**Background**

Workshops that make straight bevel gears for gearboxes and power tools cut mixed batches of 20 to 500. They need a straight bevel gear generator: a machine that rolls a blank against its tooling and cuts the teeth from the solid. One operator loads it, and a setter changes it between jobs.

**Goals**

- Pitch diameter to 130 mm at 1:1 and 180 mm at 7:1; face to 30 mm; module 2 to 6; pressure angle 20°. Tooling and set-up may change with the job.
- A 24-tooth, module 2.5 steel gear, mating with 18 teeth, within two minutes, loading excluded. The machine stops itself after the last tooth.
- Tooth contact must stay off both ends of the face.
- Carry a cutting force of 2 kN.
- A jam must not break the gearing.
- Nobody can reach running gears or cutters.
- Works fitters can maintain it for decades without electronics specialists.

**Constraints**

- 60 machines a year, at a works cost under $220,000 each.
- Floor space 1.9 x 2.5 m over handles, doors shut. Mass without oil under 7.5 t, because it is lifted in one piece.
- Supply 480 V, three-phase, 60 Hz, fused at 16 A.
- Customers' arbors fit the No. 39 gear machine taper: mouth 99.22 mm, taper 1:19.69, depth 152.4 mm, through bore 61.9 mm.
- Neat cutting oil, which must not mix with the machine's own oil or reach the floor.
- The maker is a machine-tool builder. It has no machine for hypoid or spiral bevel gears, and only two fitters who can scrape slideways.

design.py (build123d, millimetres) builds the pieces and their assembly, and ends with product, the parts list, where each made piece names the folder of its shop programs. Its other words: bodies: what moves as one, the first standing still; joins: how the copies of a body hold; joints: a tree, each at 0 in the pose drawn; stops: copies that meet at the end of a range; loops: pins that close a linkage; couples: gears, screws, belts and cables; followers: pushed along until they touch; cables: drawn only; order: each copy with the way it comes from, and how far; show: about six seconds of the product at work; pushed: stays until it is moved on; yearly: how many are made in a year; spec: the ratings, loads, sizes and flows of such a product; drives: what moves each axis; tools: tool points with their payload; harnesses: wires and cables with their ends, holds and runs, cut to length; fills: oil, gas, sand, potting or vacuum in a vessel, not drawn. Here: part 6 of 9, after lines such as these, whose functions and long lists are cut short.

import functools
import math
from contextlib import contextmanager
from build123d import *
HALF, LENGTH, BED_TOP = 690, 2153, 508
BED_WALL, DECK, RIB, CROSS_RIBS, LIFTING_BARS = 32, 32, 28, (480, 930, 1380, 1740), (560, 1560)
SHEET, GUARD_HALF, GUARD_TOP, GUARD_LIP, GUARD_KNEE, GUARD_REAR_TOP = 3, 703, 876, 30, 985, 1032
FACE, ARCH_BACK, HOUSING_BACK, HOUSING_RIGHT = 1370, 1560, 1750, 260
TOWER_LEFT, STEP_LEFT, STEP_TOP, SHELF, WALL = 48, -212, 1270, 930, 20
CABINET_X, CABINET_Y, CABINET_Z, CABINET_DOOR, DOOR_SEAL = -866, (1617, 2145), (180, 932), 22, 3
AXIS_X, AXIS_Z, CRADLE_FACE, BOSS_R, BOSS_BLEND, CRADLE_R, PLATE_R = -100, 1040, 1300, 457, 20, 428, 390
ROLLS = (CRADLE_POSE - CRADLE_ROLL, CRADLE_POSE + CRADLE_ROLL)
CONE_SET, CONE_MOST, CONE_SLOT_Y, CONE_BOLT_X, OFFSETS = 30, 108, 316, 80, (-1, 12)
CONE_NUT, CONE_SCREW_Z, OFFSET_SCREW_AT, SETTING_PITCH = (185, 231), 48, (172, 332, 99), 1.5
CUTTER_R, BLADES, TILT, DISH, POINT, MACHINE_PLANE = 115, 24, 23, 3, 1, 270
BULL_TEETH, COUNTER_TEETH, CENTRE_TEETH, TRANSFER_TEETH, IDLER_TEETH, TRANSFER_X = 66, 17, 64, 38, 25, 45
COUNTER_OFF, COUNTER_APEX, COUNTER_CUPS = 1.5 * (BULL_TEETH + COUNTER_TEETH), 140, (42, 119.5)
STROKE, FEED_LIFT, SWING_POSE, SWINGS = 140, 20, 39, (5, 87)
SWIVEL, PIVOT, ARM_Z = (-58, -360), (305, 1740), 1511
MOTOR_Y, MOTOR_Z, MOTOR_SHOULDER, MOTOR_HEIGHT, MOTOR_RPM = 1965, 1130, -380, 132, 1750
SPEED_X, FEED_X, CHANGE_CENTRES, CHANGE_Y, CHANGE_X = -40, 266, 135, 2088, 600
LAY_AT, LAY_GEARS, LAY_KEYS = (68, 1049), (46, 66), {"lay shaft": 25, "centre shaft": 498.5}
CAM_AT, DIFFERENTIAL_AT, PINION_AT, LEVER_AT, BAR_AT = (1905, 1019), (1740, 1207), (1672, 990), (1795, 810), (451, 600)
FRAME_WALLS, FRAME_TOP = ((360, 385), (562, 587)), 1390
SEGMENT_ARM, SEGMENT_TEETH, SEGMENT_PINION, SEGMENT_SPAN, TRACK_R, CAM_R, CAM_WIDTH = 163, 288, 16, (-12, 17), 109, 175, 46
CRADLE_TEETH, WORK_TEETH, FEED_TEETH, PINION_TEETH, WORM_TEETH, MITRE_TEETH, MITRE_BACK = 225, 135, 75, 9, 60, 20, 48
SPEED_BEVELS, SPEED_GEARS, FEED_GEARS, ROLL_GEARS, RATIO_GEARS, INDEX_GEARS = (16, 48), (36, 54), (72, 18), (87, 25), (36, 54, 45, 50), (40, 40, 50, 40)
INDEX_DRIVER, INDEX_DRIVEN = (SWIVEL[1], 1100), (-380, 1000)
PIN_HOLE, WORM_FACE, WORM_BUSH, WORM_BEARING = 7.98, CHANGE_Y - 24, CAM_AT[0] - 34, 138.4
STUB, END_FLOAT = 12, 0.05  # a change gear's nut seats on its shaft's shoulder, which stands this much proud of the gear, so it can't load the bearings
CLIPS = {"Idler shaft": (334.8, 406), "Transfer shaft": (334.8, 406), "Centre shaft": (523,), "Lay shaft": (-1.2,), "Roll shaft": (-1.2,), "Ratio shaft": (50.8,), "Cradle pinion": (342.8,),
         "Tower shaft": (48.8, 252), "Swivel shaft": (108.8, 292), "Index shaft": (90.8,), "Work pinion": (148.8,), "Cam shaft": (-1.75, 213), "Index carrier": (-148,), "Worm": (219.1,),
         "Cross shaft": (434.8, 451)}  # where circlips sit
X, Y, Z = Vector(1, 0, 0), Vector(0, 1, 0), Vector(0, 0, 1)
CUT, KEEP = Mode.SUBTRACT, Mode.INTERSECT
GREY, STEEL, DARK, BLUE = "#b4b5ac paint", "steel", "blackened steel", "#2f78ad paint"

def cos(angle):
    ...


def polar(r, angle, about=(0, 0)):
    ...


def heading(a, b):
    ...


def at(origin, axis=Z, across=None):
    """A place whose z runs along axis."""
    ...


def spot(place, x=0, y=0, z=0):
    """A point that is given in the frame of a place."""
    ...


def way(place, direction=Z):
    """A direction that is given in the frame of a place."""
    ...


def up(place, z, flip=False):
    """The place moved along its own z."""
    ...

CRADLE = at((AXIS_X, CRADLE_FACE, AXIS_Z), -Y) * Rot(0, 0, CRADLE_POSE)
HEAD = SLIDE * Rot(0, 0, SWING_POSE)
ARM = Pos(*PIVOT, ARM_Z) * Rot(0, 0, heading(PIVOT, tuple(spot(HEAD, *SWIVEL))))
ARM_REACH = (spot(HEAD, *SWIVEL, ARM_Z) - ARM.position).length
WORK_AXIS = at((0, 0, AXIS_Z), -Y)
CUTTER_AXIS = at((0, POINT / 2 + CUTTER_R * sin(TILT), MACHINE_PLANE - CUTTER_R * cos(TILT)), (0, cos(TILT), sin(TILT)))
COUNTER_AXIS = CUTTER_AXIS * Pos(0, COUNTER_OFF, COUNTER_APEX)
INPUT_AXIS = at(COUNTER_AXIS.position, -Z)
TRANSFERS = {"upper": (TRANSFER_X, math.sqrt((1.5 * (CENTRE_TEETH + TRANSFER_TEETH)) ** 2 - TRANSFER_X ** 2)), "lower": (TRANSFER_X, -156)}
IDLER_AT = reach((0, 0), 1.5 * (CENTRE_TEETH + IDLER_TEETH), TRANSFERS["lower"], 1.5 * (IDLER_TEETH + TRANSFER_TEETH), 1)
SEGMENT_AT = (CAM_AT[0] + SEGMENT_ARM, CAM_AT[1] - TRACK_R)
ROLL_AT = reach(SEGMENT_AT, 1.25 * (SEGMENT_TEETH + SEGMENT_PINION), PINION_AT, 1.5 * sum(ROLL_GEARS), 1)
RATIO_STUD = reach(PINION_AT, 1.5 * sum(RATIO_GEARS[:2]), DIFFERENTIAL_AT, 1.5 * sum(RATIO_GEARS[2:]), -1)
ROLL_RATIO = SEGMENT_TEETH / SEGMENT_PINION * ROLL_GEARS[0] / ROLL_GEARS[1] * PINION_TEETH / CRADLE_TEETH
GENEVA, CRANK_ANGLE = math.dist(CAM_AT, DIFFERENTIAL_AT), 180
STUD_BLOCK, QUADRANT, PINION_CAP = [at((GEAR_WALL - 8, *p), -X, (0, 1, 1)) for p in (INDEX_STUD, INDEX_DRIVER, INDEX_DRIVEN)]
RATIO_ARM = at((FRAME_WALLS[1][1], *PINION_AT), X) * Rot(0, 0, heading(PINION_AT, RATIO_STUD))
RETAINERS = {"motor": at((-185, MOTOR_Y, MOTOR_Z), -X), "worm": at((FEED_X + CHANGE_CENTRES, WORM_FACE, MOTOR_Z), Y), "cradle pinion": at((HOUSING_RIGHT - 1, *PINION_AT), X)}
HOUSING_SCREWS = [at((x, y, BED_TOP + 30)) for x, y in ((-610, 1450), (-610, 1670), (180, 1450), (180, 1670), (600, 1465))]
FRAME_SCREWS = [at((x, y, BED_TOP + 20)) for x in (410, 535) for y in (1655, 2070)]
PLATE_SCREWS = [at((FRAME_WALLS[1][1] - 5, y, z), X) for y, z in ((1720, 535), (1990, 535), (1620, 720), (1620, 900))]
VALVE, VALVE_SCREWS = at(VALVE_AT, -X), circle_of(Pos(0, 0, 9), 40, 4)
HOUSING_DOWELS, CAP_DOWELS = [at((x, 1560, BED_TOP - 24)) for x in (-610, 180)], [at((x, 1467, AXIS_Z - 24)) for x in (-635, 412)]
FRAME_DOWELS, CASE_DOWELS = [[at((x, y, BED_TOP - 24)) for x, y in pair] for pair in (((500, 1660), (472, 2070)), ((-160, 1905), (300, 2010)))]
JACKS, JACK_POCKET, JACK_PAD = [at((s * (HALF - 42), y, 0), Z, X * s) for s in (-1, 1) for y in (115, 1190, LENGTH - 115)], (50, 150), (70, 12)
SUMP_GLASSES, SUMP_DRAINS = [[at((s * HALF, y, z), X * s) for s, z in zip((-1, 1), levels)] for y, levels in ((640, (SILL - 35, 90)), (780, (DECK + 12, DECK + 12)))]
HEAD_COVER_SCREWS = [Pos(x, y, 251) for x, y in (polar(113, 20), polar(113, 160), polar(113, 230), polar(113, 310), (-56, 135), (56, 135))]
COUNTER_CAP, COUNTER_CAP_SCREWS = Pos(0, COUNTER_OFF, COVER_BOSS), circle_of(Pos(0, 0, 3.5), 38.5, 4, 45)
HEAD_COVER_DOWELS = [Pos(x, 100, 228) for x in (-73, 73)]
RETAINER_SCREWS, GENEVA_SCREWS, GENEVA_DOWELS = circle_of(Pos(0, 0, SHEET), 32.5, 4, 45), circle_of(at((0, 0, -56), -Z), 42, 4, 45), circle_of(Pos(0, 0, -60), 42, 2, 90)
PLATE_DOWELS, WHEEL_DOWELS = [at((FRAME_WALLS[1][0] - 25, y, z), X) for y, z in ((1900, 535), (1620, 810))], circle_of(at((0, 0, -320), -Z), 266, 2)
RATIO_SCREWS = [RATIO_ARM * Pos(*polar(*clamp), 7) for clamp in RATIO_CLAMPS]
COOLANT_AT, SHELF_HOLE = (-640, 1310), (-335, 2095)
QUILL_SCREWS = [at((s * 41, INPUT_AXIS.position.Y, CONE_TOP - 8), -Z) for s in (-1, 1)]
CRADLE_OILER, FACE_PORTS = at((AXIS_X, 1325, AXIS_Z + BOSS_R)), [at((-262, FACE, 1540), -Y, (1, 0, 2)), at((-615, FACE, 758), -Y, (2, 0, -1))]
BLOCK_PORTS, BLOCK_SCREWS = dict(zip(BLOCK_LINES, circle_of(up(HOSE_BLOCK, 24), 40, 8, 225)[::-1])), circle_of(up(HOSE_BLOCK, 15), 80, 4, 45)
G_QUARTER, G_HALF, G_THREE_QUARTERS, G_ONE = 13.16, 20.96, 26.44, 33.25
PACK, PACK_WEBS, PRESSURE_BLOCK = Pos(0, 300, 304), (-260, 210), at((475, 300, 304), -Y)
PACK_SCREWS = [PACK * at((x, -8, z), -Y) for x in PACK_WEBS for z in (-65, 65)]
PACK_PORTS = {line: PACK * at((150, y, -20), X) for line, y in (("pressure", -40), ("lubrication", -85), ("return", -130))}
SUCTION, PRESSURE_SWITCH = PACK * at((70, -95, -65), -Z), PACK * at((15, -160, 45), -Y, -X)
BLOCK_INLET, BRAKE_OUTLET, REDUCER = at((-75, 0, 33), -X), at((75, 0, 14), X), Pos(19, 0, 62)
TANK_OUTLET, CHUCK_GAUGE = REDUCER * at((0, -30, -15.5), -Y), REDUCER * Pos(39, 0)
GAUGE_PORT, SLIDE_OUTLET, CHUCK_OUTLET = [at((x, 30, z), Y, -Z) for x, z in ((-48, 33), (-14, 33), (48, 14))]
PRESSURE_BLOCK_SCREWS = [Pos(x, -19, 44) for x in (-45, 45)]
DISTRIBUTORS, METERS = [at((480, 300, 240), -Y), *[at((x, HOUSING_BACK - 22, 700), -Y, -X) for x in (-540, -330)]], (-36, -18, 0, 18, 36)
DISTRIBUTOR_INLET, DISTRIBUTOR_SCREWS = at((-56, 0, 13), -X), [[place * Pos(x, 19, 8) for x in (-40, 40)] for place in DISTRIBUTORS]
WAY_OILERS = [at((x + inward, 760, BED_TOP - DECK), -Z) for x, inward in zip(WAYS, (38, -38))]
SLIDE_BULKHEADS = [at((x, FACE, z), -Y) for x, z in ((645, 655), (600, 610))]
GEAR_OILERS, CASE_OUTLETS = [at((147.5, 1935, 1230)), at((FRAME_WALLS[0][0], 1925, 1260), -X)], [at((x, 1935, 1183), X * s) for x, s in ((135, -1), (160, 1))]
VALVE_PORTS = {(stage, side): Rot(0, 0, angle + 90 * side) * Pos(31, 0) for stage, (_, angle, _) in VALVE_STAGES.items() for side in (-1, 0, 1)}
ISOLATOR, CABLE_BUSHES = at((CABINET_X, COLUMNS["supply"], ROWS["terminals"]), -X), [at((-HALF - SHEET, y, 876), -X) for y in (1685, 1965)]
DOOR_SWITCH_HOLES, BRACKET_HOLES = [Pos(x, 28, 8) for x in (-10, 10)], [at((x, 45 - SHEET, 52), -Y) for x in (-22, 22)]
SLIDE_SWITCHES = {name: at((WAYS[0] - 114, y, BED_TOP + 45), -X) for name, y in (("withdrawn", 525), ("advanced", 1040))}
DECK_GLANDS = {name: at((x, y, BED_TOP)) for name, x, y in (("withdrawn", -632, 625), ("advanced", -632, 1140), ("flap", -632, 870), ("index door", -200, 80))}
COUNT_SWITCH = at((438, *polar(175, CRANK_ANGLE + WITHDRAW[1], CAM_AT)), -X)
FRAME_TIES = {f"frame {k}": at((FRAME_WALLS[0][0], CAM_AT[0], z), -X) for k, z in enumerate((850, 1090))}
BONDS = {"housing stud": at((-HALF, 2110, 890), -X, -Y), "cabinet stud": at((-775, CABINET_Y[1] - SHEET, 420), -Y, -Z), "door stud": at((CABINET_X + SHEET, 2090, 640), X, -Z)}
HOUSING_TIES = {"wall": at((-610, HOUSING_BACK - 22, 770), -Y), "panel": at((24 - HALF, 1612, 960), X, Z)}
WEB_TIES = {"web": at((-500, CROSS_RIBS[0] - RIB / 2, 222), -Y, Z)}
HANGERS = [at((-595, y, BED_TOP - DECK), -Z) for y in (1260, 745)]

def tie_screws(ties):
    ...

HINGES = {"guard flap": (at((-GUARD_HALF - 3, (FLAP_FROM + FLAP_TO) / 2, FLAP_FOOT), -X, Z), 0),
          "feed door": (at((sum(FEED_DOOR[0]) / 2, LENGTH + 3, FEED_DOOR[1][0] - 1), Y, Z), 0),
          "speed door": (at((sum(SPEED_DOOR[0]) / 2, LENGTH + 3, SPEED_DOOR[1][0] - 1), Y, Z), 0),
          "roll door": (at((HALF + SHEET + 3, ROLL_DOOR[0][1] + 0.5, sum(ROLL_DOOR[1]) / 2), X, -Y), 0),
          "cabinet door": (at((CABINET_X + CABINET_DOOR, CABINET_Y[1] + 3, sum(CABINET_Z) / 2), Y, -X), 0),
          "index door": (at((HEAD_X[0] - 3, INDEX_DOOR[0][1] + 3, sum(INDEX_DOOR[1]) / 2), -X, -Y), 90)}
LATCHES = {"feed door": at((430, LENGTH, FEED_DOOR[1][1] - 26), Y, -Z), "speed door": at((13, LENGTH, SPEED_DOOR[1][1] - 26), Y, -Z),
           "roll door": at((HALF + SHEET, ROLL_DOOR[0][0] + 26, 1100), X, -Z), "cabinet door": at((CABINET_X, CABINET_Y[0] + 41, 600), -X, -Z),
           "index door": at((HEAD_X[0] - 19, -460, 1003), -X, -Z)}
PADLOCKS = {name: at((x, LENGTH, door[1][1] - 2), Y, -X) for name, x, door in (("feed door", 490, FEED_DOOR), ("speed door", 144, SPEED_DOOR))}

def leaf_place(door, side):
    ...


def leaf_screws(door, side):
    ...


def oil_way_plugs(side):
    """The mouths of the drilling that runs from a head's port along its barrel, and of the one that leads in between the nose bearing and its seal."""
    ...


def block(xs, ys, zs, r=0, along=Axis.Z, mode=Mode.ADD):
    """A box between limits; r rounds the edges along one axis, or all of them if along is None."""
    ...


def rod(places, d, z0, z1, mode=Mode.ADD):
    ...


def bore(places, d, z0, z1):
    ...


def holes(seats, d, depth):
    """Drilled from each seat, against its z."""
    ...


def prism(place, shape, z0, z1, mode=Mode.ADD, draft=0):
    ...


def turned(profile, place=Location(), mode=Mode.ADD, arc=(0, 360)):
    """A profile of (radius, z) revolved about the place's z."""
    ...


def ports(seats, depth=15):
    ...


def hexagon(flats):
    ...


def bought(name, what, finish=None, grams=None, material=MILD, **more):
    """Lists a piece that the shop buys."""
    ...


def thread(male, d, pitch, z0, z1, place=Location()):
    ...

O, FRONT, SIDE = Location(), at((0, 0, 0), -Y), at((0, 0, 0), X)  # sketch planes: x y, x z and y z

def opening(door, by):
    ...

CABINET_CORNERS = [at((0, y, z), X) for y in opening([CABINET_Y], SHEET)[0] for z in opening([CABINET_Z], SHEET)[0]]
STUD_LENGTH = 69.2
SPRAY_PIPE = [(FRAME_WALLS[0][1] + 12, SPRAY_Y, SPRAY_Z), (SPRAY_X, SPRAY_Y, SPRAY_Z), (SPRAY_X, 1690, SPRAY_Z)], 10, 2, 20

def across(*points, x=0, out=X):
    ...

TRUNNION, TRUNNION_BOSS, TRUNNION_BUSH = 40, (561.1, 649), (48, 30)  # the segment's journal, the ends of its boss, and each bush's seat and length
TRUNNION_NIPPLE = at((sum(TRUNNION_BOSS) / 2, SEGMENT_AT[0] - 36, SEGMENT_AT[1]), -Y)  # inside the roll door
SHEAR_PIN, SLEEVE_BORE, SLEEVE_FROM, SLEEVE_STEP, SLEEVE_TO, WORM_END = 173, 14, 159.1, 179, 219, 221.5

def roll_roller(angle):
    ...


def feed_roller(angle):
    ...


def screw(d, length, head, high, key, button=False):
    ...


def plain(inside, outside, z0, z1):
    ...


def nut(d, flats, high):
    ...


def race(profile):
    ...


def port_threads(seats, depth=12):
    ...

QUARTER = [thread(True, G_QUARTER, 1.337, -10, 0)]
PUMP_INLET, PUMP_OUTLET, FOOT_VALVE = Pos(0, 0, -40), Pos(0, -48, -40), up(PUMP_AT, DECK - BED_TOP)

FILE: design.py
@bought("Tie mount", "screw-on cable tie mount M4", "white plastic", 2, "nylon PA6")
def make_tie_mount():
    with BuildPart() as piece:
        block((-7, 18), (-7, 7), (0, 2), 3)
        block((-4, 4), (-7, 7), (2, 6))
        block((-4, 4), (-3, 3), (2, 4), mode=CUT)
        bore(Pos(12, 0), 4.3, 0, 2)
    return piece.part


@bought("Cable hanger", "screw-in cable tie post M12 x 90", "zinc steel", 90, threads=[thread(True, 12, 1.75, -16, 0)])
def make_cable_hanger():
    with BuildPart() as piece:
        rod(O, 12, -16, 0)
        prism(O, hexagon(14), 0, 90)
        block((-9, 9), (-3, 3), (85, 87.5), mode=CUT)
    return piece.part


@bought("Cable bush", "rubber grommet for a 44 hole in 3 mm sheet, bore 36", "black rubber", 8, "rubber NBR")
def make_cable_bush():
    return race([(18, -SHEET - 2), (24, -SHEET - 2), (24, -SHEET), (22, -SHEET), (22, 0), (24, 0), (24, 2), (18, 2)])


@bought("Door seal", "self-adhesive edge seal for 3 mm sheet, NBR, joined to a frame 528 x 752", "black rubber", 70, "rubber NBR")
def make_door_seal():
    """z = 0 is the door's edge; the cabinet's rim squeezes it by a fifth."""
    with BuildPart() as piece:
        rim = CABINET_Y, CABINET_Z
        block(*rim, (0, 1.25 * DOOR_SEAL))
        block(*opening(rim, SHEET), (0.6, 5), mode=CUT)
        block(*opening(rim, SHEET), (-4, 0))
        block(*opening(rim, SHEET + 1.5), (-4, 5), mode=CUT)
        for corner in CABINET_CORNERS:
            block(*[(v - SHEET, v + SHEET) for v in tuple(corner.position)[1:]], (-4, 0), mode=CUT)
    return piece.part


@bought("Cable gland", "brass cable gland M16, IP68, for 4 to 8 mm", "nickel", 24, "brass C360", threads=[thread(True, 16, 1.5, -8, 0)])
def make_cable_gland():
    with BuildPart() as piece:
        turned([(0, -8), (8, -8), (8, 5), (9.5, 5), (9.5, 18), (7, 22), (0, 22)])
        prism(O, hexagon(19), 0, 4)
        bore(O, 6, -8, 22)
    return piece.part


SENSOR_LENGTH = 92


@bought("Proximity switch", "magnetic proximity switch M18 x 92 for iron, 2.5 mm, dry contact 1 NO 120 V 4 A, IP68, with terminal chamber", "stainless steel", 150, threads=[thread(True, 18, 1, 0, 86)])
def make_proximity_switch():
    return race([(0, 0), (9, 0), (9, 86), (6, SENSOR_LENGTH), (0, SENSOR_LENGTH)])


@bought("Switch nut", "thin nut M18 x 1", "stainless steel", 8, threads=[thread(False, 18, 1, 0, 4)])
def make_switch_nut():
    return nut(18, 24, 4)


@bought("Door switch", "magnetic interlock switch for a steel door, 4 mm, dry contact 120 V 4 A, IP67, with screw terminals", "red plastic", 70, "PBT-GF30")
def make_door_switch():
    with BuildPart() as piece:
        block((-18, 18), (-12, 37), (0, 8), 3)
        block((-18, 18), (-12, 10), (3 - WALL, 16), 3)
        holes(DOOR_SWITCH_HOLES, 6.5, 8)
    return piece.part


@bought("Conduit gland", "conduit gland M25 with a seal for cable of 8 to 10 mm", "zinc steel", 110, threads=[thread(True, 25, 1.5, -12, 0)])
def make_conduit_gland():
    return race([(9, -12), (12.5, -12), (12.5, 0), (18, 0), (18, 10), (15, 12), (15, 28), (12.6, 28), (12.6, 17), (4.9, 17), (4.9, 6), (9, 2)])


@bought("Gland nut", "conduit lock nut M25", "zinc steel", 12, threads=[thread(False, 25, 1.5, 0, 5)])
def make_gland_nut():
    return nut(25, 30, 5)


@bought("Ball knob", "lever ball 50 mm, tapped M10, black phenolic", "polished black plastic", 85, "bakelite", threads=[thread(False, 10, 1.5, -23, -3)])
def make_ball_knob():
    with BuildPart() as piece:
        Sphere(25)
        block((-25, 25), (-25, 25), (-25, -23), mode=CUT)
        bore(O, 10, -25, -3)
    return piece.part


def ferrule(place, z):
    prism(place, hexagon(17), z, z + 12)
    turned([(0, z + 12), (6, z + 12), (6, z + 16), (8.5, z + 17), (8.5, z + 42), (0, z + 42)], place)


@bought("Hose end", "hose fitting DN6 with straight adaptor G1/4", "#b9b49a zinc steel", 70, threads=QUARTER)
def make_hose_end():
    with BuildPart() as piece:
        rod(O, G_QUARTER, -10, 10)
        prism(O, hexagon(19), 0, 6)
        ferrule(O, 9)
        bore(O, 6, -10, 60)
    return piece.part


@bought("Hose elbow", "hose fitting DN6 with elbow adaptor G1/4", "#b9b49a zinc steel", 105, threads=QUARTER)
def make_hose_elbow():
    with BuildPart() as piece:
        rod(O, G_QUARTER, -10, 10)
        prism(O, hexagon(19), 0, 6)
        block((-9, 12), (-9, 9), (8, 28), 3)
        ferrule(at((0, 0, 18), X), 12)
        bore(O, 6, -10, 20)
        bore(at((0, 0, 18), X), 5, 0, 60)
    return piece.part


@bought("Hose tee", "tee G1/4 with hose fitting DN6 and 8 mm compression branch", "#b9b49a zinc steel", 120, threads=QUARTER)
def make_hose_tee():
    with BuildPart() as piece:
        add(make_hose_elbow())
        prism(O, hexagon(14), 28, 38)
        bore(O, 8, 26, 38)
        bore(O, 6, 0, 38)
    return piece.part


def union(d):
    with BuildPart() as piece:
        rod(O, G_QUARTER, -10, 12)
        prism(O, hexagon(19), 0, 6)
        prism(O, hexagon(17), 11, 24)
        bore(O, d, 12, 24)
        bore(O, 6, -10, 12)
    return piece.part


@bought("Port plug", "screw plug G1/4", DARK, 20, threads=QUARTER)
def make_port_plug():
    return screw(G_QUARTER, 10, 18, 3, 6)


@bought("Drain plug", "magnetic drain plug G1/2 with seal", DARK, 60, threads=[thread(True, G_HALF, 1.814, -14, 0)])
def make_drain_plug():
    return screw(G_HALF, 14, 26, 4, 10)


@bought("Pipe union 8", "compression fitting G1/4, tube 8", GREY, 40, threads=QUARTER)
def make_pipe_union_8():
    return union(8)


@bought("Pipe union 10", "compression fitting G1/4, tube 10", GREY, 45, threads=QUARTER)
def make_pipe_union_10():
    return union(10)


@bought("Oil jet", "oil nozzle G1/4, 45 long, bore 2", "brass", 30, "brass C360", threads=QUARTER)
def make_oil_jet():
    with BuildPart() as piece:
        turned([(0, -10), (G_QUARTER / 2, -10), (G_QUARTER / 2, 6), (4, 8), (3, 45), (0, 45)])
        prism(O, hexagon(17), 0, 6)
        bore(O, 2, -10, 45)
    return piece.part


@bought("Grease nipple", "grease nipple DIN 71412 A M6 x 1", "zinc steel", 3, threads=[thread(True, 6, 1, -5.5, 0)])
def make_grease_nipple():
    with BuildPart() as piece:
        turned([(0, -5.5), (3, -5.5), (3, 3), (2.2, 6), (3.25, 8), (2, 10), (0, 10)])
        prism(O, hexagon(7), 0, 3)
    return piece.part


@bought("Check valve", "check valve G1/4, male and female, 0.5 bar", "zinc steel", 70, threads=QUARTER + port_threads([Pos(0, 0, 36)]))
def make_check_valve():
    with BuildPart() as piece:
        rod(O, G_QUARTER, -10, 0)
        prism(O, hexagon(19), 0, 36)
        ports(Pos(0, 0, 36), 12)
        bore(O, 6, -10, 36)
    return piece.part


@bought("Pipe coupling", "compression coupling, tube 10 to hose DN6", "#b9b49a zinc steel", 65)
def make_pipe_coupling():
    with BuildPart() as piece:
        prism(O, hexagon(17), -12, 0)
        rod(O, 14, 0, 9)
        ferrule(O, 9)
        bore(O, 10, -12, 0)
        bore(O, 6, 0, 60)
    return piece.part


@bought("Hose tail", "hose tail G1 for hose 25, with clip", "zinc steel", 130, threads=[thread(True, G_ONE, 2.309, -14, 0)])
def make_hose_tail():
    with BuildPart() as piece:
        turned([(0, -14), (G_ONE / 2, -14), (G_ONE / 2, 0), (14, 0), (14, 24), (12.5, 24), (12.5, 55), (0, 55)])
        prism(O, hexagon(30), 14, 24)
        bore(O, 20, -14, 55)
    return piece.part


@bought("Oil manifold", "oil distributor with two hose fittings, 8 mm compression outlet and stem G1/4", "#6f6a5e zinc steel", 320, threads=[thread(True, G_QUARTER, 1.337, -43, -33, Pos(-40, 0))])
def make_oil_manifold():
    with BuildPart() as piece:
        block((-52, 12), (-9, 9), (-9, 9), 3)
        prism(SIDE, hexagon(16), 12, 26)
        rod(Pos(-40, 0), G_QUARTER, -43, 0)
        ferrule(at((0, 0, 0), -X), 52)
        rod(O, 12, 0, 44)
        ferrule(O, 40)
        holes(at((26, 0, 0), X), 8, 12)
    return piece.part


@bought("Sight glass", "oil sight glass G1", "#8a7360 brass", 90, threads=[thread(True, G_ONE, 2.309, -12, 0)])
def make_sight_glass():
    with BuildPart() as piece:
        turned([(0, -12), (G_ONE / 2, -12), (G_ONE / 2, 0), (25, 0), (25, 3), (19, 3), (18, 1), (0, 1)])
    return piece.part


@bought("Coolant cock", "plug cock G1, male and female", GREY, 1100, threads=[thread(True, G_ONE, 2.309, -16, 0), thread(False, G_ONE, 2.309, 107, 125)])
def make_coolant_cock():
    with BuildPart() as piece:
        turned([(13, -16), (G_ONE / 2, -16), (G_ONE / 2, 55), (24, 55), (24, 68), (30, 78), (30, 100), (24, 108), (24, 125), (G_ONE / 2, 125), (G_ONE / 2, 107), (13, 107)])
        plug = at((0, 0, 88), -Y)
        rod(plug, 38, 20, 40)
        prism(plug, hexagon(22), 40, 52)
        rod(plug, 10, 52, 62)
    return piece.part


@bought("Pipe socket", "pipe socket G1", DARK, 260, threads=[thread(False, G_ONE, 2.309, 0, 36)])
def make_pipe_socket():
    return plain(G_ONE, 48, 0, 36)


@bought("Coolant elbow", "swivel elbow G1 to G3/4", DARK, 800, threads=[thread(False, G_ONE, 2.309, -38, -20), thread(False, G_THREE_QUARTERS, 1.814, 60, 75, SIDE)])
def make_coolant_elbow():
    with BuildPart() as piece:
        Sphere(26)
        rod(O, 46, -38, 0)
        rod(SIDE, 40, 0, 45)
        prism(SIDE, hexagon(42), 45, 75)
        bore(O, G_ONE, -38, -20)
        bore(O, 24, -20, 10)
        bore(SIDE, G_THREE_QUARTERS, 60, 75)
        bore(SIDE, 18, 0, 60)
    return piece.part


@bought("Coolant nozzle", "jointed coolant nozzle G3/4", "#1f5f96 plastic", 40, "acetal (POM)", threads=[thread(False, G_THREE_QUARTERS, 1.814, 0, 15)])
def make_coolant_nozzle():
    with BuildPart() as piece:
        turned([(G_THREE_QUARTERS / 2, 0), (18, 0), (18, 16), (13, 20), (17, 28), (13, 36), (16, 44), (12, 54), (9, 54), (9, 15), (G_THREE_QUARTERS / 2, 15)])
    return piece.part


# ---- The gear train. Each shaft has a place; meshing turns it so that its teeth stand in its mate's spaces.

SIDES = (("upper", 1), ("lower", -1))
PLATES = {side: CRADLE * Rot(0, 0, 90 - 90 * s) for side, s in SIDES}
HEADS = {side: PLATES[side] * Pos(s * CONE_SET, 0) for side, s in SIDES}
DIFFERENTIAL = Vector(510, *DIFFERENTIAL_AT)
CARRIER = at(DIFFERENTIAL, X, Vector(510, *CAM_AT) - DIFFERENTIAL)
SHAFTS = {"cam": at((367, *CAM_AT), X), "worm": at((FEED_X + CHANGE_CENTRES, CAM_AT[0], MOTOR_Z), Y, -Z), "feed shaft": at((FEED_X, MOTOR_Y, MOTOR_Z), Y), "motor": at((FEED_X, MOTOR_Y, MOTOR_Z), -X),
          "speed shaft": at((SPEED_X, MOTOR_Y, MOTOR_Z), Y), "lay shaft": at((LAY_AT[0], 1780, LAY_AT[1]), Y), "centre shaft": up(CRADLE, 0, True), "idler": CRADLE * at((*IDLER_AT, 0), -Z),
          "cradle": up(CRADLE, CRADLE_FACE - PINION_AT[0], True), "cradle pinion": at((AXIS_X, *PINION_AT), X), "roll shaft": at((FRAME_WALLS[0][0], *ROLL_AT), X), "segment": at((537, *SEGMENT_AT), X),
          "ratio stud": at((597, *RATIO_STUD), X), "ratio shaft": at(DIFFERENTIAL, X), "planet": CARRIER * SIDE, "sun shaft": at(DIFFERENTIAL, -X), "tower shaft": at((*PIVOT, DIFFERENTIAL.Z)),
          "overhead shaft": ARM * at((0, 0, 0), X, Z), "swivel shaft": HEAD * at((*SWIVEL, INDEX_DRIVER[1])), "index shaft": HEAD * at((SWIVEL[0], *INDEX_DRIVER), -X),
          "index stud": HEAD * up(STUD_BLOCK, 20), "work pinion": HEAD * at((0, *INDEX_DRIVEN), -X), "work": HEAD * WORK_AXIS}
RATIOS = {("cam", "worm"): 1 / WORM_TEETH}


def mesh(name, teeth, mate, mate_teeth, point=None):
    """point: where the pitch surfaces touch; on parallel shafts it lies between them."""
    a, b = SHAFTS[name], SHAFTS[mate]
    point = (a.position + b.position) / 2 if point is None else point
    sense = math.copysign(1, way(a).cross(point - a.position).dot(way(b).cross(point - b.position)))
    angle = lambda place: heading((0, 0), tuple((place.inverse() * Pos(point)).position))
    turn = angle(a) - (180 + sense * angle(b) * mate_teeth) / teeth
    SHAFTS[name] = a * Rot(0, 0, turn if name == "segment" else math.remainder(turn, 360 / teeth))
    RATIOS[name, mate], RATIOS[mate, name] = sense * mate_teeth / teeth, sense * teeth / mate_teeth


def mesh_mitres(name, toward, mate, mate_toward, apex):
    mesh(name, MITRE_TEETH, mate, MITRE_TEETH, apex + (way(SHAFTS[name]) * toward + way(SHAFTS[mate]) * mate_toward) * 25)


def time_cutter(side, s, tooth):
    """Meshes a head's bevels at this tooth, and gives how far the blades then stand from the middle of the other cutter's gaps."""
    counter, cutter, blades = f"{side} countershaft", f"{side} cutter", HEADS[side] * CUTTER_AXIS * Rot(0, 0, 90 * (1 - s) / BLADES)
    SHAFTS[counter], SHAFTS[cutter] = HEADS[side] * COUNTER_AXIS * Rot(0, 0, 360 * tooth / MITRE_TEETH), blades
    mesh_mitres(counter, 1, f"{side} input", 1, SHAFTS[counter].position)
    mesh(cutter, BULL_TEETH, counter, COUNTER_TEETH)
    return (way(SHAFTS[cutter], X) - way(blades, X)).length


mesh("feed shaft", FEED_GEARS[0], "worm", FEED_GEARS[1])
mesh("motor", PINION_TEETH, "feed shaft", FEED_TEETH, Vector(FEED_X - FEED_TEETH, MOTOR_Y + PINION_TEETH, MOTOR_Z))
mesh("speed shaft", SPEED_BEVELS[1], "motor", SPEED_BEVELS[0], Vector(SPEED_X + 72, MOTOR_Y + 24, MOTOR_Z))
mesh("lay shaft", SPEED_GEARS[1], "speed shaft", SPEED_GEARS[0])
mesh("centre shaft", LAY_GEARS[1], "lay shaft", LAY_GEARS[0])
mesh("idler", IDLER_TEETH, "centre shaft", CENTRE_TEETH)
for side, s in SIDES:
    SHAFTS[f"{side} transfer"] = CRADLE * at((*TRANSFERS[side], 0), -Z, Y)
    mesh(f"{side} transfer", TRANSFER_TEETH, *(("centre shaft", CENTRE_TEETH) if s > 0 else ("idler", IDLER_TEETH)))
    SHAFTS[f"{side} input"] = at((HEADS[side] * INPUT_AXIS).position, -way(CRADLE), way(SHAFTS[f"{side} transfer"], X))
    time_cutter(side, s, min(range(MITRE_TEETH), key=lambda tooth: time_cutter(side, s, tooth)))
mesh("cradle pinion", PINION_TEETH, "cradle", CRADLE_TEETH, Vector(AXIS_X + 1.25 * CRADLE_TEETH, PINION_AT[0] - 11, PINION_AT[1]))
mesh("roll shaft", ROLL_GEARS[0], "cradle pinion", ROLL_GEARS[1])
mesh("segment", SEGMENT_TEETH, "roll shaft", SEGMENT_PINION)
mesh("ratio stud", RATIO_GEARS[1], "cradle pinion", RATIO_GEARS[0])
mesh("ratio shaft", RATIO_GEARS[3], "ratio stud", RATIO_GEARS[2])
mesh_mitres("planet", 1, "ratio shaft", 1, DIFFERENTIAL)
mesh_mitres("sun shaft", 1, "planet", 1, DIFFERENTIAL)
mesh_mitres("tower shaft", -1, "sun shaft", -1, SHAFTS["tower shaft"].position)
mesh_mitres("overhead shaft", 1, "tower shaft", -1, ARM.position)
mesh_mitres("swivel shaft", -1, "overhead shaft", 1, spot(ARM, ARM_REACH))
mesh_mitres("index shaft", 1, "swivel shaft", 1, SHAFTS["index shaft"].position)
mesh("index stud", INDEX_GEARS[1], "index shaft", INDEX_GEARS[0])
mesh("work pinion", INDEX_GEARS[3], "index stud", INDEX_GEARS[2])
mesh("work", WORK_TEETH, "work pinion", PINION_TEETH, spot(HEAD, -0.875 * WORK_TEETH, INDEX_DRIVEN[0] - 8, INDEX_DRIVEN[1]))


def through(*names):
    """Turns of the last shaft for one of the first."""
    return math.prod(RATIOS[b, a] for a, b in zip(names, names[1:]))


# ---- Assembly, in the fitter's order. Each copy gets its place, its body, its way in and its joins.

PLACES, BODIES, JOINS, JOINTS, COUPLES, LOOPS, STOPS, STEPS, GEARS, WIRED = {}, {"frame": []}, [], [], [], [], [], [[]], {}, {}


def copy_of(piece, place, body):
    PLACES.setdefault(piece, []).append(place)
    name = f"{piece}-{len(PLACES[piece])}"
    BODIES.setdefault(body, []).append(name)
    return name


def step(names, *moves):
    """moves: the straight moves from the place outward."""
    STEPS[-1].append({"put": names, **({"path": [list(m) for m in moves]} if len(moves) > 1 else {"from": list(moves[0].normalized()), "travel": round(moves[0].length)} if moves else {})})


def put(piece, place=O, body="frame", *moves, **joins):
    """Adds a copy; its moves lead from its place outward."""
    name = copy_of(piece, place, body)
    step([name], *moves)
    JOINS.extend([name, other, how] for how, other in joins.items())
    return name


def fit(piece, seats, body="frame", on=O, travel=70, then=(), **joins):
    """Screws and fittings, each along its own axis."""
    return [put(piece, on * seat, body, way(on * seat) * travel, *then, **joins) for seat in (seats if isinstance(seats, list) else [seats])]


@contextmanager
def aside(group, *moves):
    """What is put inside this block is built on the bench and fitted as one."""
    STEPS.append([])
    yield
    steps = STEPS.pop()
    STEPS[-1].append({"group": group, "steps": steps})
    step(["@" + group], *moves)


def joint(name, kind, on, place, span=None, axis=Z, **more):
    JOINTS.append({"name": name, "type": kind, "on": on, "moves": name, "at": list(place.position), "axis": list(way(place, axis)), **({"range": list(span)} if span else {}), **more})


def stops(name, first, *others):
    span = next(j["range"] for j in JOINTS if j["name"] == name)
    STOPS.extend({"joint": name, "at": end, "between": [first, other]} for end, other in zip(span, others * 2))


def couple(follows, drive, gear, mate, ratio=None, **more):
    COUPLES.append({"follows": follows, "drive": drive, "ratio": ratio or RATIOS[follows, drive], "between": [gear, mate], **more})


def bearing(size, place, body, housing, on, move, shaft=None):
    inner, outer = copy_of(f"Inner ring {size}", place, body), copy_of(f"Outer ring {size}", place, on)
    step([inner, outer], move)
    JOINS.extend([a, b, "press"] for a, b in ((outer, housing), (inner, shaft)) if b)
    return inner


def bearings(name, housing, on, *seats, datum=None, size="6205"):
    """6205s at (z along the shaft, the way out of the seat), and the shaft's hinge. datum: the body that its angle counts from, if its housing turns about the same axis."""
    joint(name, "hinge", datum or on, SHAFTS[name])
    return [bearing(size, up(SHAFTS[name], z), name, housing, on, way(SHAFTS[name]) * out) for z, out in seats]


def thread_in(piece, name, travel, rings=()):
    """Pushes a shaft through its bearings."""
    shaft = put(piece, SHAFTS[name], name, way(SHAFTS[name]) * travel)
    JOINS.extend([inner, shaft, "press"] for inner in rings)
    return shaft


def pin(name, z, shaft, gear=None, *moves, place=None, side=1):
    """A cross pin, tight in the shaft and in the gear that is named."""
    seat = (SHAFTS[name] if place is None else place) * at((0, -20 * side, z), Y * side)
    cross_pin = put("Cross pin", seat, name, way(seat) * 42, *moves)
    JOINS.extend([cross_pin, other, "press"] for other in (shaft, gear) if other)


def epicyclic(name, on, shaft, pin_place):
    """A gear that rolls on one in a carrier: its angle counts from that carrier, and the cross pin, tight in both, ties it to its shaft."""
    joint(name, "hinge", on, Pos(pin_place.position - SHAFTS[shaft].position) * SHAFTS[shaft])
    RATIOS.update({tuple(name if n == shaft else n for n in pair): ratio for pair, ratio in RATIOS.items()})
    LOOPS.append({"between": [name, shaft], "at": list(spot(pin_place, y=16.5)), "axis": list(way(pin_place, Y))})


def epicyclic_mitre(name, on, shaft, z, flip=False):
    epicyclic(name, on, shaft, up(up(SHAFTS[shaft], z, flip), 39))
    return put("Mitre gear", up(SHAFTS[shaft], z, flip), name, way(SHAFTS[shaft]) * (50 if flip else -50))


def key_in(name, z, shaft, piece="Key 8x20", floor=8.5, then=()):
    return fit(piece, at((floor, 0, z), X, Z), name, SHAFTS[name], 10, then, press=shaft)[0]


def slip_on(piece, name, z, travel=70, flip=False, **joins):
    return put(piece, up(SHAFTS[name], z, flip), name, way(SHAFTS[name]) * travel, **joins)


def clip(name, shaft, travel, end=0, size=25):
    """end: 0 for the shaft's first groove, -1 for its last."""
    return slip_on(f"Circlip {size}", name, CLIPS[shaft.rsplit("-", 1)[0]][end], travel, snap=shaft)


def retain(name, travel):
    fit("Bearing retainer", RETAINERS[name], travel=travel)
    fit("Button screw M4x12", RETAINER_SCREWS, on=RETAINERS[name], travel=travel)


def pin_roller(piece, seat, body, lever):
    roller, = fit(piece, seat, body)
    fit(f"{piece} pin", seat, body, press=lever)
    return roller


def gear_nut(name, z, piece="Gear nut"):
    return slip_on(piece, name, z + END_FLOAT)


def clamp(place, body, size="M16"):
    fit(f"Washer {size}", place, body)
    return fit(f"Nut {size}", up(place, 3), body)[0]


def panel_mount(piece, seats, body, back="Contact block"):
    fit(piece, seats, body)
    return fit(back, seats, body, travel=-30)


def inside(seats, wall):
    """The other mouths of ports that go through a wall."""
    return [up(seat, -wall, True) for seat in seats]


def tie_mounts(ties, *then):
    for (name, place), seat in zip(ties.items(), tie_screws(ties)):
        WIRED[name], = fit("Tie mount", place, travel=12, then=then)
        fit("Button screw M4x8", seat, travel=12, then=then)


def hang(door, piece, on, body, stop, span, tongue=0, latch_span=None):
    """A door with its hinge and, if it has one, its latch; tongue: the angle from the lever to the tongue."""
    pin_place = on * HINGES[door][0]
    latch = door.replace("door", "latch")
    out = way(on * LATCHES.get(door, HINGES[door][0]))
    if door in LATCHES:
        catch = on * LATCHES[door] * Rot(0, 0, tongue)
        put("Latch tongue", catch, latch, way(catch, X) * -30, out * 100)
    with aside(door, out * 100):
        leaf = put(piece, on, door)
        if door in PADLOCKS:
            fit("Padlock", PADLOCKS[door], door, weld=leaf)
        if door in LATCHES:
            fit("Latch handle", LATCHES[door], latch, on)
        if door == "cabinet door":
            fit("Door corner", [up(corner, CABINET_X) for corner in CABINET_CORNERS], door, weld=leaf)
            fit("Door seal", up(SIDE, CABINET_X + CABINET_DOOR - DOOR_SEAL), door, glue=leaf)
            WIRED["door stud"], = fit("Earth stud", BONDS["door stud"], door)
            panel_mount("Isolator handle", ISOLATOR, door, "Door coupling")
    step([copy_of("Fixed leaf", pin_place, body), copy_of("Moving leaf", on * leaf_place(door, 1), door)], way(pin_place) * 50)
    fit("Button screw M4x8", leaf_screws(door, -1), body, on, 12)
    fit("Button screw M4x8", leaf_screws(door, 1), door, on, 12)
    joint(door, "hinge", body, pin_place, (0, span), -Y, holds_by="hand", **({"after": {latch: 90}} if door in LATCHES else {}))
    STOPS.append({"joint": door, "at": 0, "between": [leaf, stop]})
    if door in LATCHES:
        joint(latch, "hinge", door, on * LATCHES[door], latch_span, holds_by="hand")


def gear_stud(name, on, first, second):
    """The stud of a compound change gear train with its two gears."""
    fit("Gear stud", SHAFTS[name], on, travel=100)
    sleeve = slip_on("Stud sleeve", name, 0, 100)
    fit("Washer M8", up(SHAFTS[name], STUD_LENGTH), on)
    fit("Cap screw M8x80", up(SHAFTS[name], STUD_LENGTH + 1.6), on, travel=100)
    joint(name, "hinge", on, SHAFTS[name])
    for z in (15, 39):
        key_in(name, z, sleeve)
    gears = slip_on(first, name, 3, 100), slip_on(second, name, 27)
    slip_on("Gear nut", name, 51)
    return gears


def aimed(seat, toward):
    """An elbow's seat, turned so that its hose leaves this way."""
    return at(seat.position, way(seat), toward)


VALVE_ENDS = dict(zip(("return", *VALVE_PORTS), inside([VALVE * port for port in (O, *VALVE_PORTS.values())], 24)))
BLOCK_ENDS = {line: up(port, -24, True) for line, port in BLOCK_PORTS.items() if "return" not in line}  # the returns fall into the sump
WAY_ELBOWS, BRAKE_FEED = [aimed(seat, toward) for seat, toward in zip(WAY_OILERS, (X, -X))], aimed(PRESSURE_BLOCK * BRAKE_OUTLET, -Y)
BULKHEAD_ELBOWS = [aimed(seat, toward) for seat, toward in zip(inside(SLIDE_BULKHEADS, 26), ((-1, 0, 0.4), (-1, 0, 0.7)))]
FACE_ELBOWS = [aimed(seat, toward) for seat, toward in zip(inside(FACE_PORTS, 26), ((-1, 0, -0.2), (1, 0, 1.5)))]
GEAR_ELBOWS, REAR_FEEDS = [aimed(seat, -Y) for seat in GEAR_OILERS], [aimed(place * DISTRIBUTOR_INLET, -Y) for place in DISTRIBUTORS[1:]]
OIL_PIPE_END, COOLANT_TAIL = at((-60, FACE + 45, 1586), Y), at((*COOLANT_AT, BED_TOP - DECK), -Z)

def build_bed():
    bed = put("Bed")
    fit("Sight glass", SUMP_GLASSES)
    fit("Drain plug", SUMP_DRAINS)
    for k, jack in enumerate(JACKS):
        fit("Levelling pad", jack, travel=-30)
        with aside(f"jack {k + 1}", Z * 45, way(jack, X) * 90):
            fit("Levelling screw", up(jack, JACK_PAD[1] + 78))
            fit("Nut M20", up(jack, JACK_POCKET[0]), travel=-70)
    for seat in WAY_ELBOWS:
        fit("Hose elbow", seat, travel=130, then=[way(seat, X) * 150, -Y * 900])
    fit("Hose tail", COOLANT_TAIL, travel=140, then=[-Y * 100, -X * 150])
    WIRED["hanger 0"], WIRED["hanger 1"] = fit("Cable hanger", HANGERS, travel=115, then=[X * 60, -Y * 1400])
    WIRED["pack"] = put("Power pack", PACK, "frame", -Y * 400)
    fit("Cap screw M8x30", PACK_SCREWS)
    WIRED["pressure"], = fit("Pressure switch", PRESSURE_SWITCH)
    fit("Suction pipe", up(SUCTION, -14), travel=15, then=[-Y * 150, Z * 163, -Y * 100])
    fit("Suction strainer", up(SUCTION, 160), travel=15, then=[-X * 400, Z * 220, -Y * 300])
    for seat in PACK_PORTS.values():
        fit("Hose end", seat, travel=15, then=[-Y * 320])
    fit("Metering block", DISTRIBUTORS[0], travel=150, then=[Z * 30, -Y * 200])
    fit("Cap screw M6x20", DISTRIBUTOR_SCREWS[0])
    fit("Hose end", DISTRIBUTORS[0] * DISTRIBUTOR_INLET, travel=15, then=[-Y * 320])
    with aside("pressure block", -Y * 60, -X * 20, -Y * 300):
        put("Pressure block", PRESSURE_BLOCK)
        for piece, seats in (("Reducing valve", REDUCER), ("Check valve", BLOCK_INLET), ("Hose elbow", [SLIDE_OUTLET, CHUCK_OUTLET]), ("Pressure gauge", GAUGE_PORT), ("Hose end", TANK_OUTLET)):
            fit(piece, seats, on=PRESSURE_BLOCK)
        fit("Hose elbow", BRAKE_FEED)
    fit("Cap screw M8x60", PRESSURE_BLOCK_SCREWS, on=PRESSURE_BLOCK)
    fit("Chuck gauge", CHUCK_GAUGE, on=PRESSURE_BLOCK, travel=300)
    fit("Hose end", up(BLOCK_INLET, 36), on=PRESSURE_BLOCK, travel=13, then=[-Y * 320])
    with aside("hose block", Z * 100):
        put("Hose block")
        fit("Hose end", [*BLOCK_PORTS.values(), *BLOCK_ENDS.values()])
    fit("Cap screw M8x30", BLOCK_SCREWS)
    put("Foot valve", FOOT_VALVE, "frame", Z * 560, rests=bed)
    tie_mounts(WEB_TIES)
    for name, place in DECK_GLANDS.items():
        WIRED[f"{name} gland"], = fit("Cable gland", place)
    for name, place in SLIDE_SWITCHES.items():
        with aside(f"{name} switch", Z * 100):
            put("Switch bracket", place)
            WIRED[name], = fit("Proximity switch", place)
            fit("Switch nut", [up(place, 30, True), up(place, 30 + SHEET)])
        fit("Button screw M8x16", BRACKET_HOLES, on=place)

    fit("Housing dowel", HOUSING_DOWELS, press=bed)
    WIRED["housing"] = housing = put("Cradle housing", O, "frame", Z * 300)
    fit("Cap screw M20x60", HOUSING_SCREWS[0], travel=90, then=[X * 330, Z * 500])
    fit("Cap screw M20x60", HOUSING_SCREWS[1:])
    fit("Housing dowel", CAP_DOWELS, press=housing)
    fit("Hose end", list(VALVE_ENDS.values()), travel=80, then=[Y * 200, Z * 400])
    fit("Hose elbow", FACE_ELBOWS[1], travel=200, then=[Z * 400])
    fit("Hose elbow", BULKHEAD_ELBOWS[::-1], travel=50, then=[Z * 900])
    WIRED["Advance hose"], WIRED["Withdraw hose"] = fit("Hose end", SLIDE_BULKHEADS)
    fit("Metering block", DISTRIBUTORS[1:], travel=30, then=[Z * 400])
    fit("Cap screw M6x20", DISTRIBUTOR_SCREWS[1] + DISTRIBUTOR_SCREWS[2], travel=50, then=[Z * 400])
    fit("Hose elbow", REAR_FEEDS, travel=30, then=[-Y * 40, Z * 400])
    tie_mounts(HOUSING_TIES, Z * 400)


def build_roll_gearing():
    """Worm, cam, feed lever, segment, and the differential with its Geneva drive."""
    frame = put("Roll frame", O, "frame", Z * 1000)
    fit("Cap screw M12x40", FRAME_SCREWS)
    fit("Housing dowel", FRAME_DOWELS, press="Bed-1")
    tie_mounts(FRAME_TIES)
    WIRED["count"], = fit("Proximity switch", COUNT_SWITCH, travel=100)
    fit("Switch nut", up(COUNT_SWITCH, COUNT_SWITCH.position.X - FRAME_WALLS[0][0]))
    bar, lever = at((BAR_AT[0], 1330, BAR_AT[1]), Y), at((472, *LEVER_AT), X)
    put("Feed bar", bar, "feed", Y * 900)
    joint("feed", "slide", "frame", bar, (-0.5, FEED_LIFT + 0.5))
    fit("Neck bush", up(RETAINERS["worm"], WORM_BUSH - WORM_FACE), travel=300, press=frame)
    with aside("worm", Y * 300):
        worm = put("Worm", SHAFTS["worm"], "worm")
        bearing("3205", up(SHAFTS["worm"], WORM_BEARING), "worm", frame, "frame", Y * 100, worm)
    joint("worm", "hinge", "frame", SHAFTS["worm"])
    retain("worm", 100)
    sleeve = slip_on("Shear sleeve", "worm", 0, 100)
    fit("Shear pin", at((0, 0, SHEAR_PIN), Y), "worm", SHAFTS["worm"], 50, press=sleeve)
    clip("worm", worm, 40, size=14)
    key_in("worm", 195, sleeve, then=[Y * 80])
    inner = bearing("6208", SHAFTS["cam"], "cam", frame, "frame", X * 220)
    wheel = put("Worm wheel", up(SHAFTS["cam"], 18), "cam", -Z * 30, X * 100)
    with aside("cam shaft", X * 250):
        cam_shaft = put("Cam shaft", SHAFTS["cam"], "cam", press=inner)
        key_in("cam", 95, cam_shaft, "Key 12x140", 15)
    clip("cam", cam_shaft, -30, size=40)
    joint("cam", "hinge", "frame", SHAFTS["cam"])
    couple("cam", "worm", wheel, worm)
    with aside("crank", X * 200):
        crank = put("Geneva crank", up(SHAFTS["cam"], 73), "cam")
        GEARS["index roller"] = pin_roller("Index roller", at((453, *polar(GENEVA * cos(45), CRANK_ANGLE, CAM_AT)), X), "cam", crank)
    slip_on("Locking disc", "cam", 86, 200)

    joint("index", "hinge", "frame", CARRIER)
    joint("sun shaft", "hinge", "frame", up(SHAFTS["sun shaft"], 100))
    joint("planet", "hinge", "index", SHAFTS["planet"])
    with aside("differential", X * 300):
        carrier = put("Index carrier", CARRIER, "index")
        fit("Geneva wheel", CARRIER, "index", travel=-150)
        fit("Dowel", GENEVA_DOWELS, "index", CARRIER, -150, press=carrier)
        fit("Button screw M8x25", GENEVA_SCREWS, "index", CARRIER, 150)
        bearing("6010", up(CARRIER, -90), "index", frame, "frame", -X * 100, carrier)
        fit("Sun bush", [up(CARRIER, -51.1), up(CARRIER, -153.9, True)], "index", travel=200, press=carrier)
        with aside("sun", X * 250):
            sun_shaft = put("Sun shaft", SHAFTS["sun shaft"], "sun shaft")
            sun = epicyclic_mitre("sun gear", "index", "sun shaft", 0)
            pin("sun shaft", 39, sun_shaft)
        with aside("planet", X * 100):
            planet = put("Mitre gear", SHAFTS["planet"], "planet")
            fit("Planet bush", SHAFTS["planet"], "planet", press=planet)
            fit("Planet spacer", SHAFTS["planet"], "index", travel=-30)
        fit("Planet pin", SHAFTS["planet"], "index", travel=250, press=carrier)
    bearing("6010", up(CARRIER, -146), "index", frame, "frame", -X * 60, carrier)
    fit("Circlip 50", up(CARRIER, CLIPS["Index carrier"][0]), "index", travel=-50, snap=carrier)
    GEARS["sun end"] = slip_on("Mitre gear", "sun shaft", DIFFERENTIAL.X - PIVOT[0], 35, True)
    pin("sun shaft", DIFFERENTIAL.X - PIVOT[0] - 39, sun_shaft, GEARS["sun end"], Z * 400, side=-1)
    with aside("ratio shaft", X * 100):
        ratio_shaft = put("Ratio shaft", SHAFTS["ratio shaft"], "ratio shaft")
        side_gear = epicyclic_mitre("side gear", "index", "ratio shaft", 0)
        pin("ratio shaft", 39, ratio_shaft)
        clip("ratio shaft", ratio_shaft, 120)
        bearing("6205", up(SHAFTS["ratio shaft"], 52), "ratio shaft", "Roll plate-1", "frame", X * 120, ratio_shaft)
    couple("planet", "side gear", planet, side_gear)
    couple("sun gear", "planet", sun, planet)

    with aside("feed lever", X * 200):
        fit("Pivot bush", up(lever, 1.4), "feed lever", press=put("Feed lever", lever, "feed lever"))
        seats = [at((489, *feed_roller(0)), X), at((472, LEVER_AT[0], BAR_AT[1]), -X)]
        GEARS["feed roller"], _ = fit("Cam roller", seats, "feed lever")
        fit("Roller nut", inside(seats, 17), "feed lever")
    fit("Pivot stud", up(lever, -0.1), press=frame)
    joint("feed lever", "hinge", "frame", lever, (-0.5, 6))
    LOOPS.append({"between": ["feed", "feed lever"], "type": "slot", "at": [465, LEVER_AT[0], BAR_AT[1]], "axis": list(X), "along": list(Z)})
    slip_on("Cam", "cam", 123, 250)
    slip_on("Cam spacer", "cam", 169)
    bearing("6208", up(SHAFTS["cam"], 195), "cam", "Roll plate-1", "frame", X * 40, cam_shaft)
    clip("cam", cam_shaft, 30, -1, 40)
    with aside("roll shaft", X * 100):
        roll_shaft = put("Roll shaft", SHAFTS["roll shaft"], "roll shaft")
        pinion = slip_on("Segment pinion", "roll shaft", 158, 150)
        pin("roll shaft", 167, roll_shaft, pinion)
    bearing("6205", SHAFTS["roll shaft"], "roll shaft", frame, "frame", -X * 40, roll_shaft)
    clip("roll shaft", roll_shaft, -30)
    with aside("cradle pinion", X * 500):
        cradle_pinion = put("Cradle pinion", SHAFTS["cradle pinion"], "cradle pinion")
        clip("cradle pinion", cradle_pinion, 450)
        bearing("6205", up(SHAFTS["cradle pinion"], 344), "cradle pinion", "Cradle housing-1", "frame", X * 450, cradle_pinion)
    retain("cradle pinion", 450)
    outlet, = fit("Pipe union 10", inside(GEAR_OILERS[1:], 25), travel=250)
    with aside("spray pipe", X * 250):
        fit("Bore plug", at(SPRAY_PIPE[0][-1], -Y), press=put("Spray pipe", crimp=outlet))
    fit("Housing dowel", PLATE_DOWELS, press=frame)
    with aside("roll plate", X * 200):
        plate = put("Roll plate")
        fit("Trunnion bush", [at((x, *SEGMENT_AT), out) for x, out in zip(TRUNNION_BOSS, (-X, X))], press=plate)
        fit("Grease nipple", TRUNNION_NIPPLE, travel=20)
        with aside("segment", -X * 150):
            segment = put("Segment", SHAFTS["segment"], "segment")
            trunnion = slip_on("Segment trunnion", "segment", 0, press=segment)
            GEARS["roll roller"] = pin_roller("Roll roller", at((537, *roll_roller(0)), -X), "segment", segment)
        fit("Circlip 40", across(SEGMENT_AT, x=TRUNNION_BOSS[1] + 0.1), "segment", travel=30, snap=trunnion)
    fit("Cap screw M12x40", PLATE_SCREWS)
    joint("segment", "hinge", "frame", up(SHAFTS["segment"], 40), [round(a / ROLL_RATIO + s / 2, 1) for a, s in zip(ROLLS, (-1, 1))])
    couple("roll shaft", "segment", pinion, segment)
    for name, shaft, z in (("roll shaft", roll_shaft, 225), ("ratio shaft", ratio_shaft, 75), ("cradle pinion", cradle_pinion, 685)):
        JOINS.extend([inner, shaft, "press"] for inner in bearings(name, plate, "frame", (z, 120)))

    with aside("ratio quadrant", X * 100):
        put("Ratio quadrant", RATIO_ARM)
        fit("Nut M8", Pos(math.dist(PINION_AT, RATIO_STUD), 0, 0.2), on=RATIO_ARM, travel=-20)
    fit("Button screw M8x25", RATIO_SCREWS)
    key_in("roll shaft", 252, roll_shaft)
    key_in("ratio shaft", 102, ratio_shaft)
    for z in (712, 736):
        key_in("cradle pinion", z, cradle_pinion)
    couple("cradle pinion", "roll shaft", slip_on("Change gear 25", "cradle pinion", 700), slip_on("Change gear 87", "roll shaft", 240))


def build_ratio_gears():
    """They go in through the door."""
    driven = slip_on("Change gear 50", "ratio shaft", 90)
    slip_on("Gear spacer", "ratio shaft", 114)
    inner, outer = gear_stud("ratio stud", "frame", "Change gear 45", "Change gear 54")
    couple("ratio stud", "cradle pinion", outer, slip_on("Change gear 36", "cradle pinion", 724))
    couple("ratio shaft", "ratio stud", driven, inner)
    for name, z in (("roll shaft", 264), ("cradle pinion", 748), ("ratio shaft", 138)):
        gear_nut(name, z)


def build_cutter_head(side):
    on, body, cutter, counter, feed = HEADS[side], f"{side} offset", f"{side} cutter", f"{side} countershaft", f"{side} input"
    out = way(SHAFTS[cutter])
    head = put("Cutter head", on, body)
    fit("Oil way plug", oil_way_plugs(-1) + oil_way_plugs(1), body, on)
    rings = [bearing("30208", up(SHAFTS[cutter], z, flip), cutter, head, body, out * move) for z, flip, move in ((60, True, -60), (165, False, 100))]
    fit("Cutter seal", up(on * CUTTER_AXIS, 32), body, travel=-60, press=head)
    spindle = thread_in("Cutter spindle", cutter, -260, rings)
    joint(cutter, "hinge", body, SHAFTS[cutter])
    key_in(cutter, 206, spindle, "Key 12x32", 15)
    with aside(counter, out * 150):
        shaft = put("Countershaft", SHAFTS[counter], counter)
        bearing("30206", up(SHAFTS[counter], COUNTER_CUPS[0]), counter, head, body, -out * 80, shaft)
        pinion = slip_on("Head bevel", counter, 0, -60)
        pin(counter, 33, shaft, pinion)
    bull = slip_on("Bull gear", cutter, 184.75)
    slip_on("Lock nut M35", cutter, 227)
    put("Dowel", SHAFTS[cutter] * Pos(35, 0, -9), cutter, -out * 50, press=spindle)
    put(f"{side.title()} cutter", SHAFTS[cutter], cutter, -out * 12, way(on * CUTTER_AXIS, -Y) * 250)
    slip_on("Cutter washer", cutter, -17.2, -40)
    fit("Cap screw M12x40", up(SHAFTS[cutter], -17.2, True), cutter)
    fit("Dowel", HEAD_COVER_DOWELS, body, on * CUTTER_AXIS, press=head)
    cover = put("Head cover", on * CUTTER_AXIS, body, out * 150)
    fit("Cap screw M6x20", HEAD_COVER_SCREWS, body, on * CUTTER_AXIS)
    bearing("30206", up(SHAFTS[counter], COUNTER_CUPS[1], True), counter, cover, body, out * 80, shaft)
    fit("Countershaft cap", COUNTER_CAP, body, on * CUTTER_AXIS)
    fit("Cap screw M6x12", COUNTER_CAP_SCREWS, body, on * CUTTER_AXIS * COUNTER_CAP)
    joint(counter, "hinge", body, SHAFTS[counter])
    couple(cutter, counter, bull, shaft)
    with aside(f"{side} quill", way(SHAFTS[feed]) * 100):
        quill = put("Input quill", on * INPUT_AXIS, body)
        rings = bearings(feed, quill, body, (42, -60), (98, 60), size="6205 open")  # the gear case overflows through them into the cradle
        with aside(f"{side} input", -way(SHAFTS[feed]) * 150):
            GEARS[feed] = put("Input shaft", SHAFTS[feed], feed)
            gear = slip_on("Head bevel", feed, 0, -60)
            pin(feed, 33, GEARS[feed], gear)
        JOINS.extend([inner, GEARS[feed], "press"] for inner in rings)
    fit("Cap screw M6x20", QUILL_SCREWS, body, on, 120)
    couple(counter, feed, pinion, gear)
    return head


def build_setting_screw(slide, body, place, piece, plate, seats, nut):
    """A screw that is collared on one body and draws a slide by its nut."""
    name = f"{slide} screw"
    screw, = fit(piece, place, name, travel=170)
    fit(plate, place, body, travel=40)
    fit("Cap screw M6x16", seats, body, place, 40)
    dial, = fit("Setting dial", place, name, travel=40)
    JOINS.extend([cross_pin, other, "press"] for cross_pin in fit("Dial pin", at((0, -8, 21), Y), name, place, 30) for other in (screw, dial))
    joint(name, "hinge", body, place)
    couple(name, slide, screw, nut, (360 if body == slide else -360) / SETTING_PITCH)
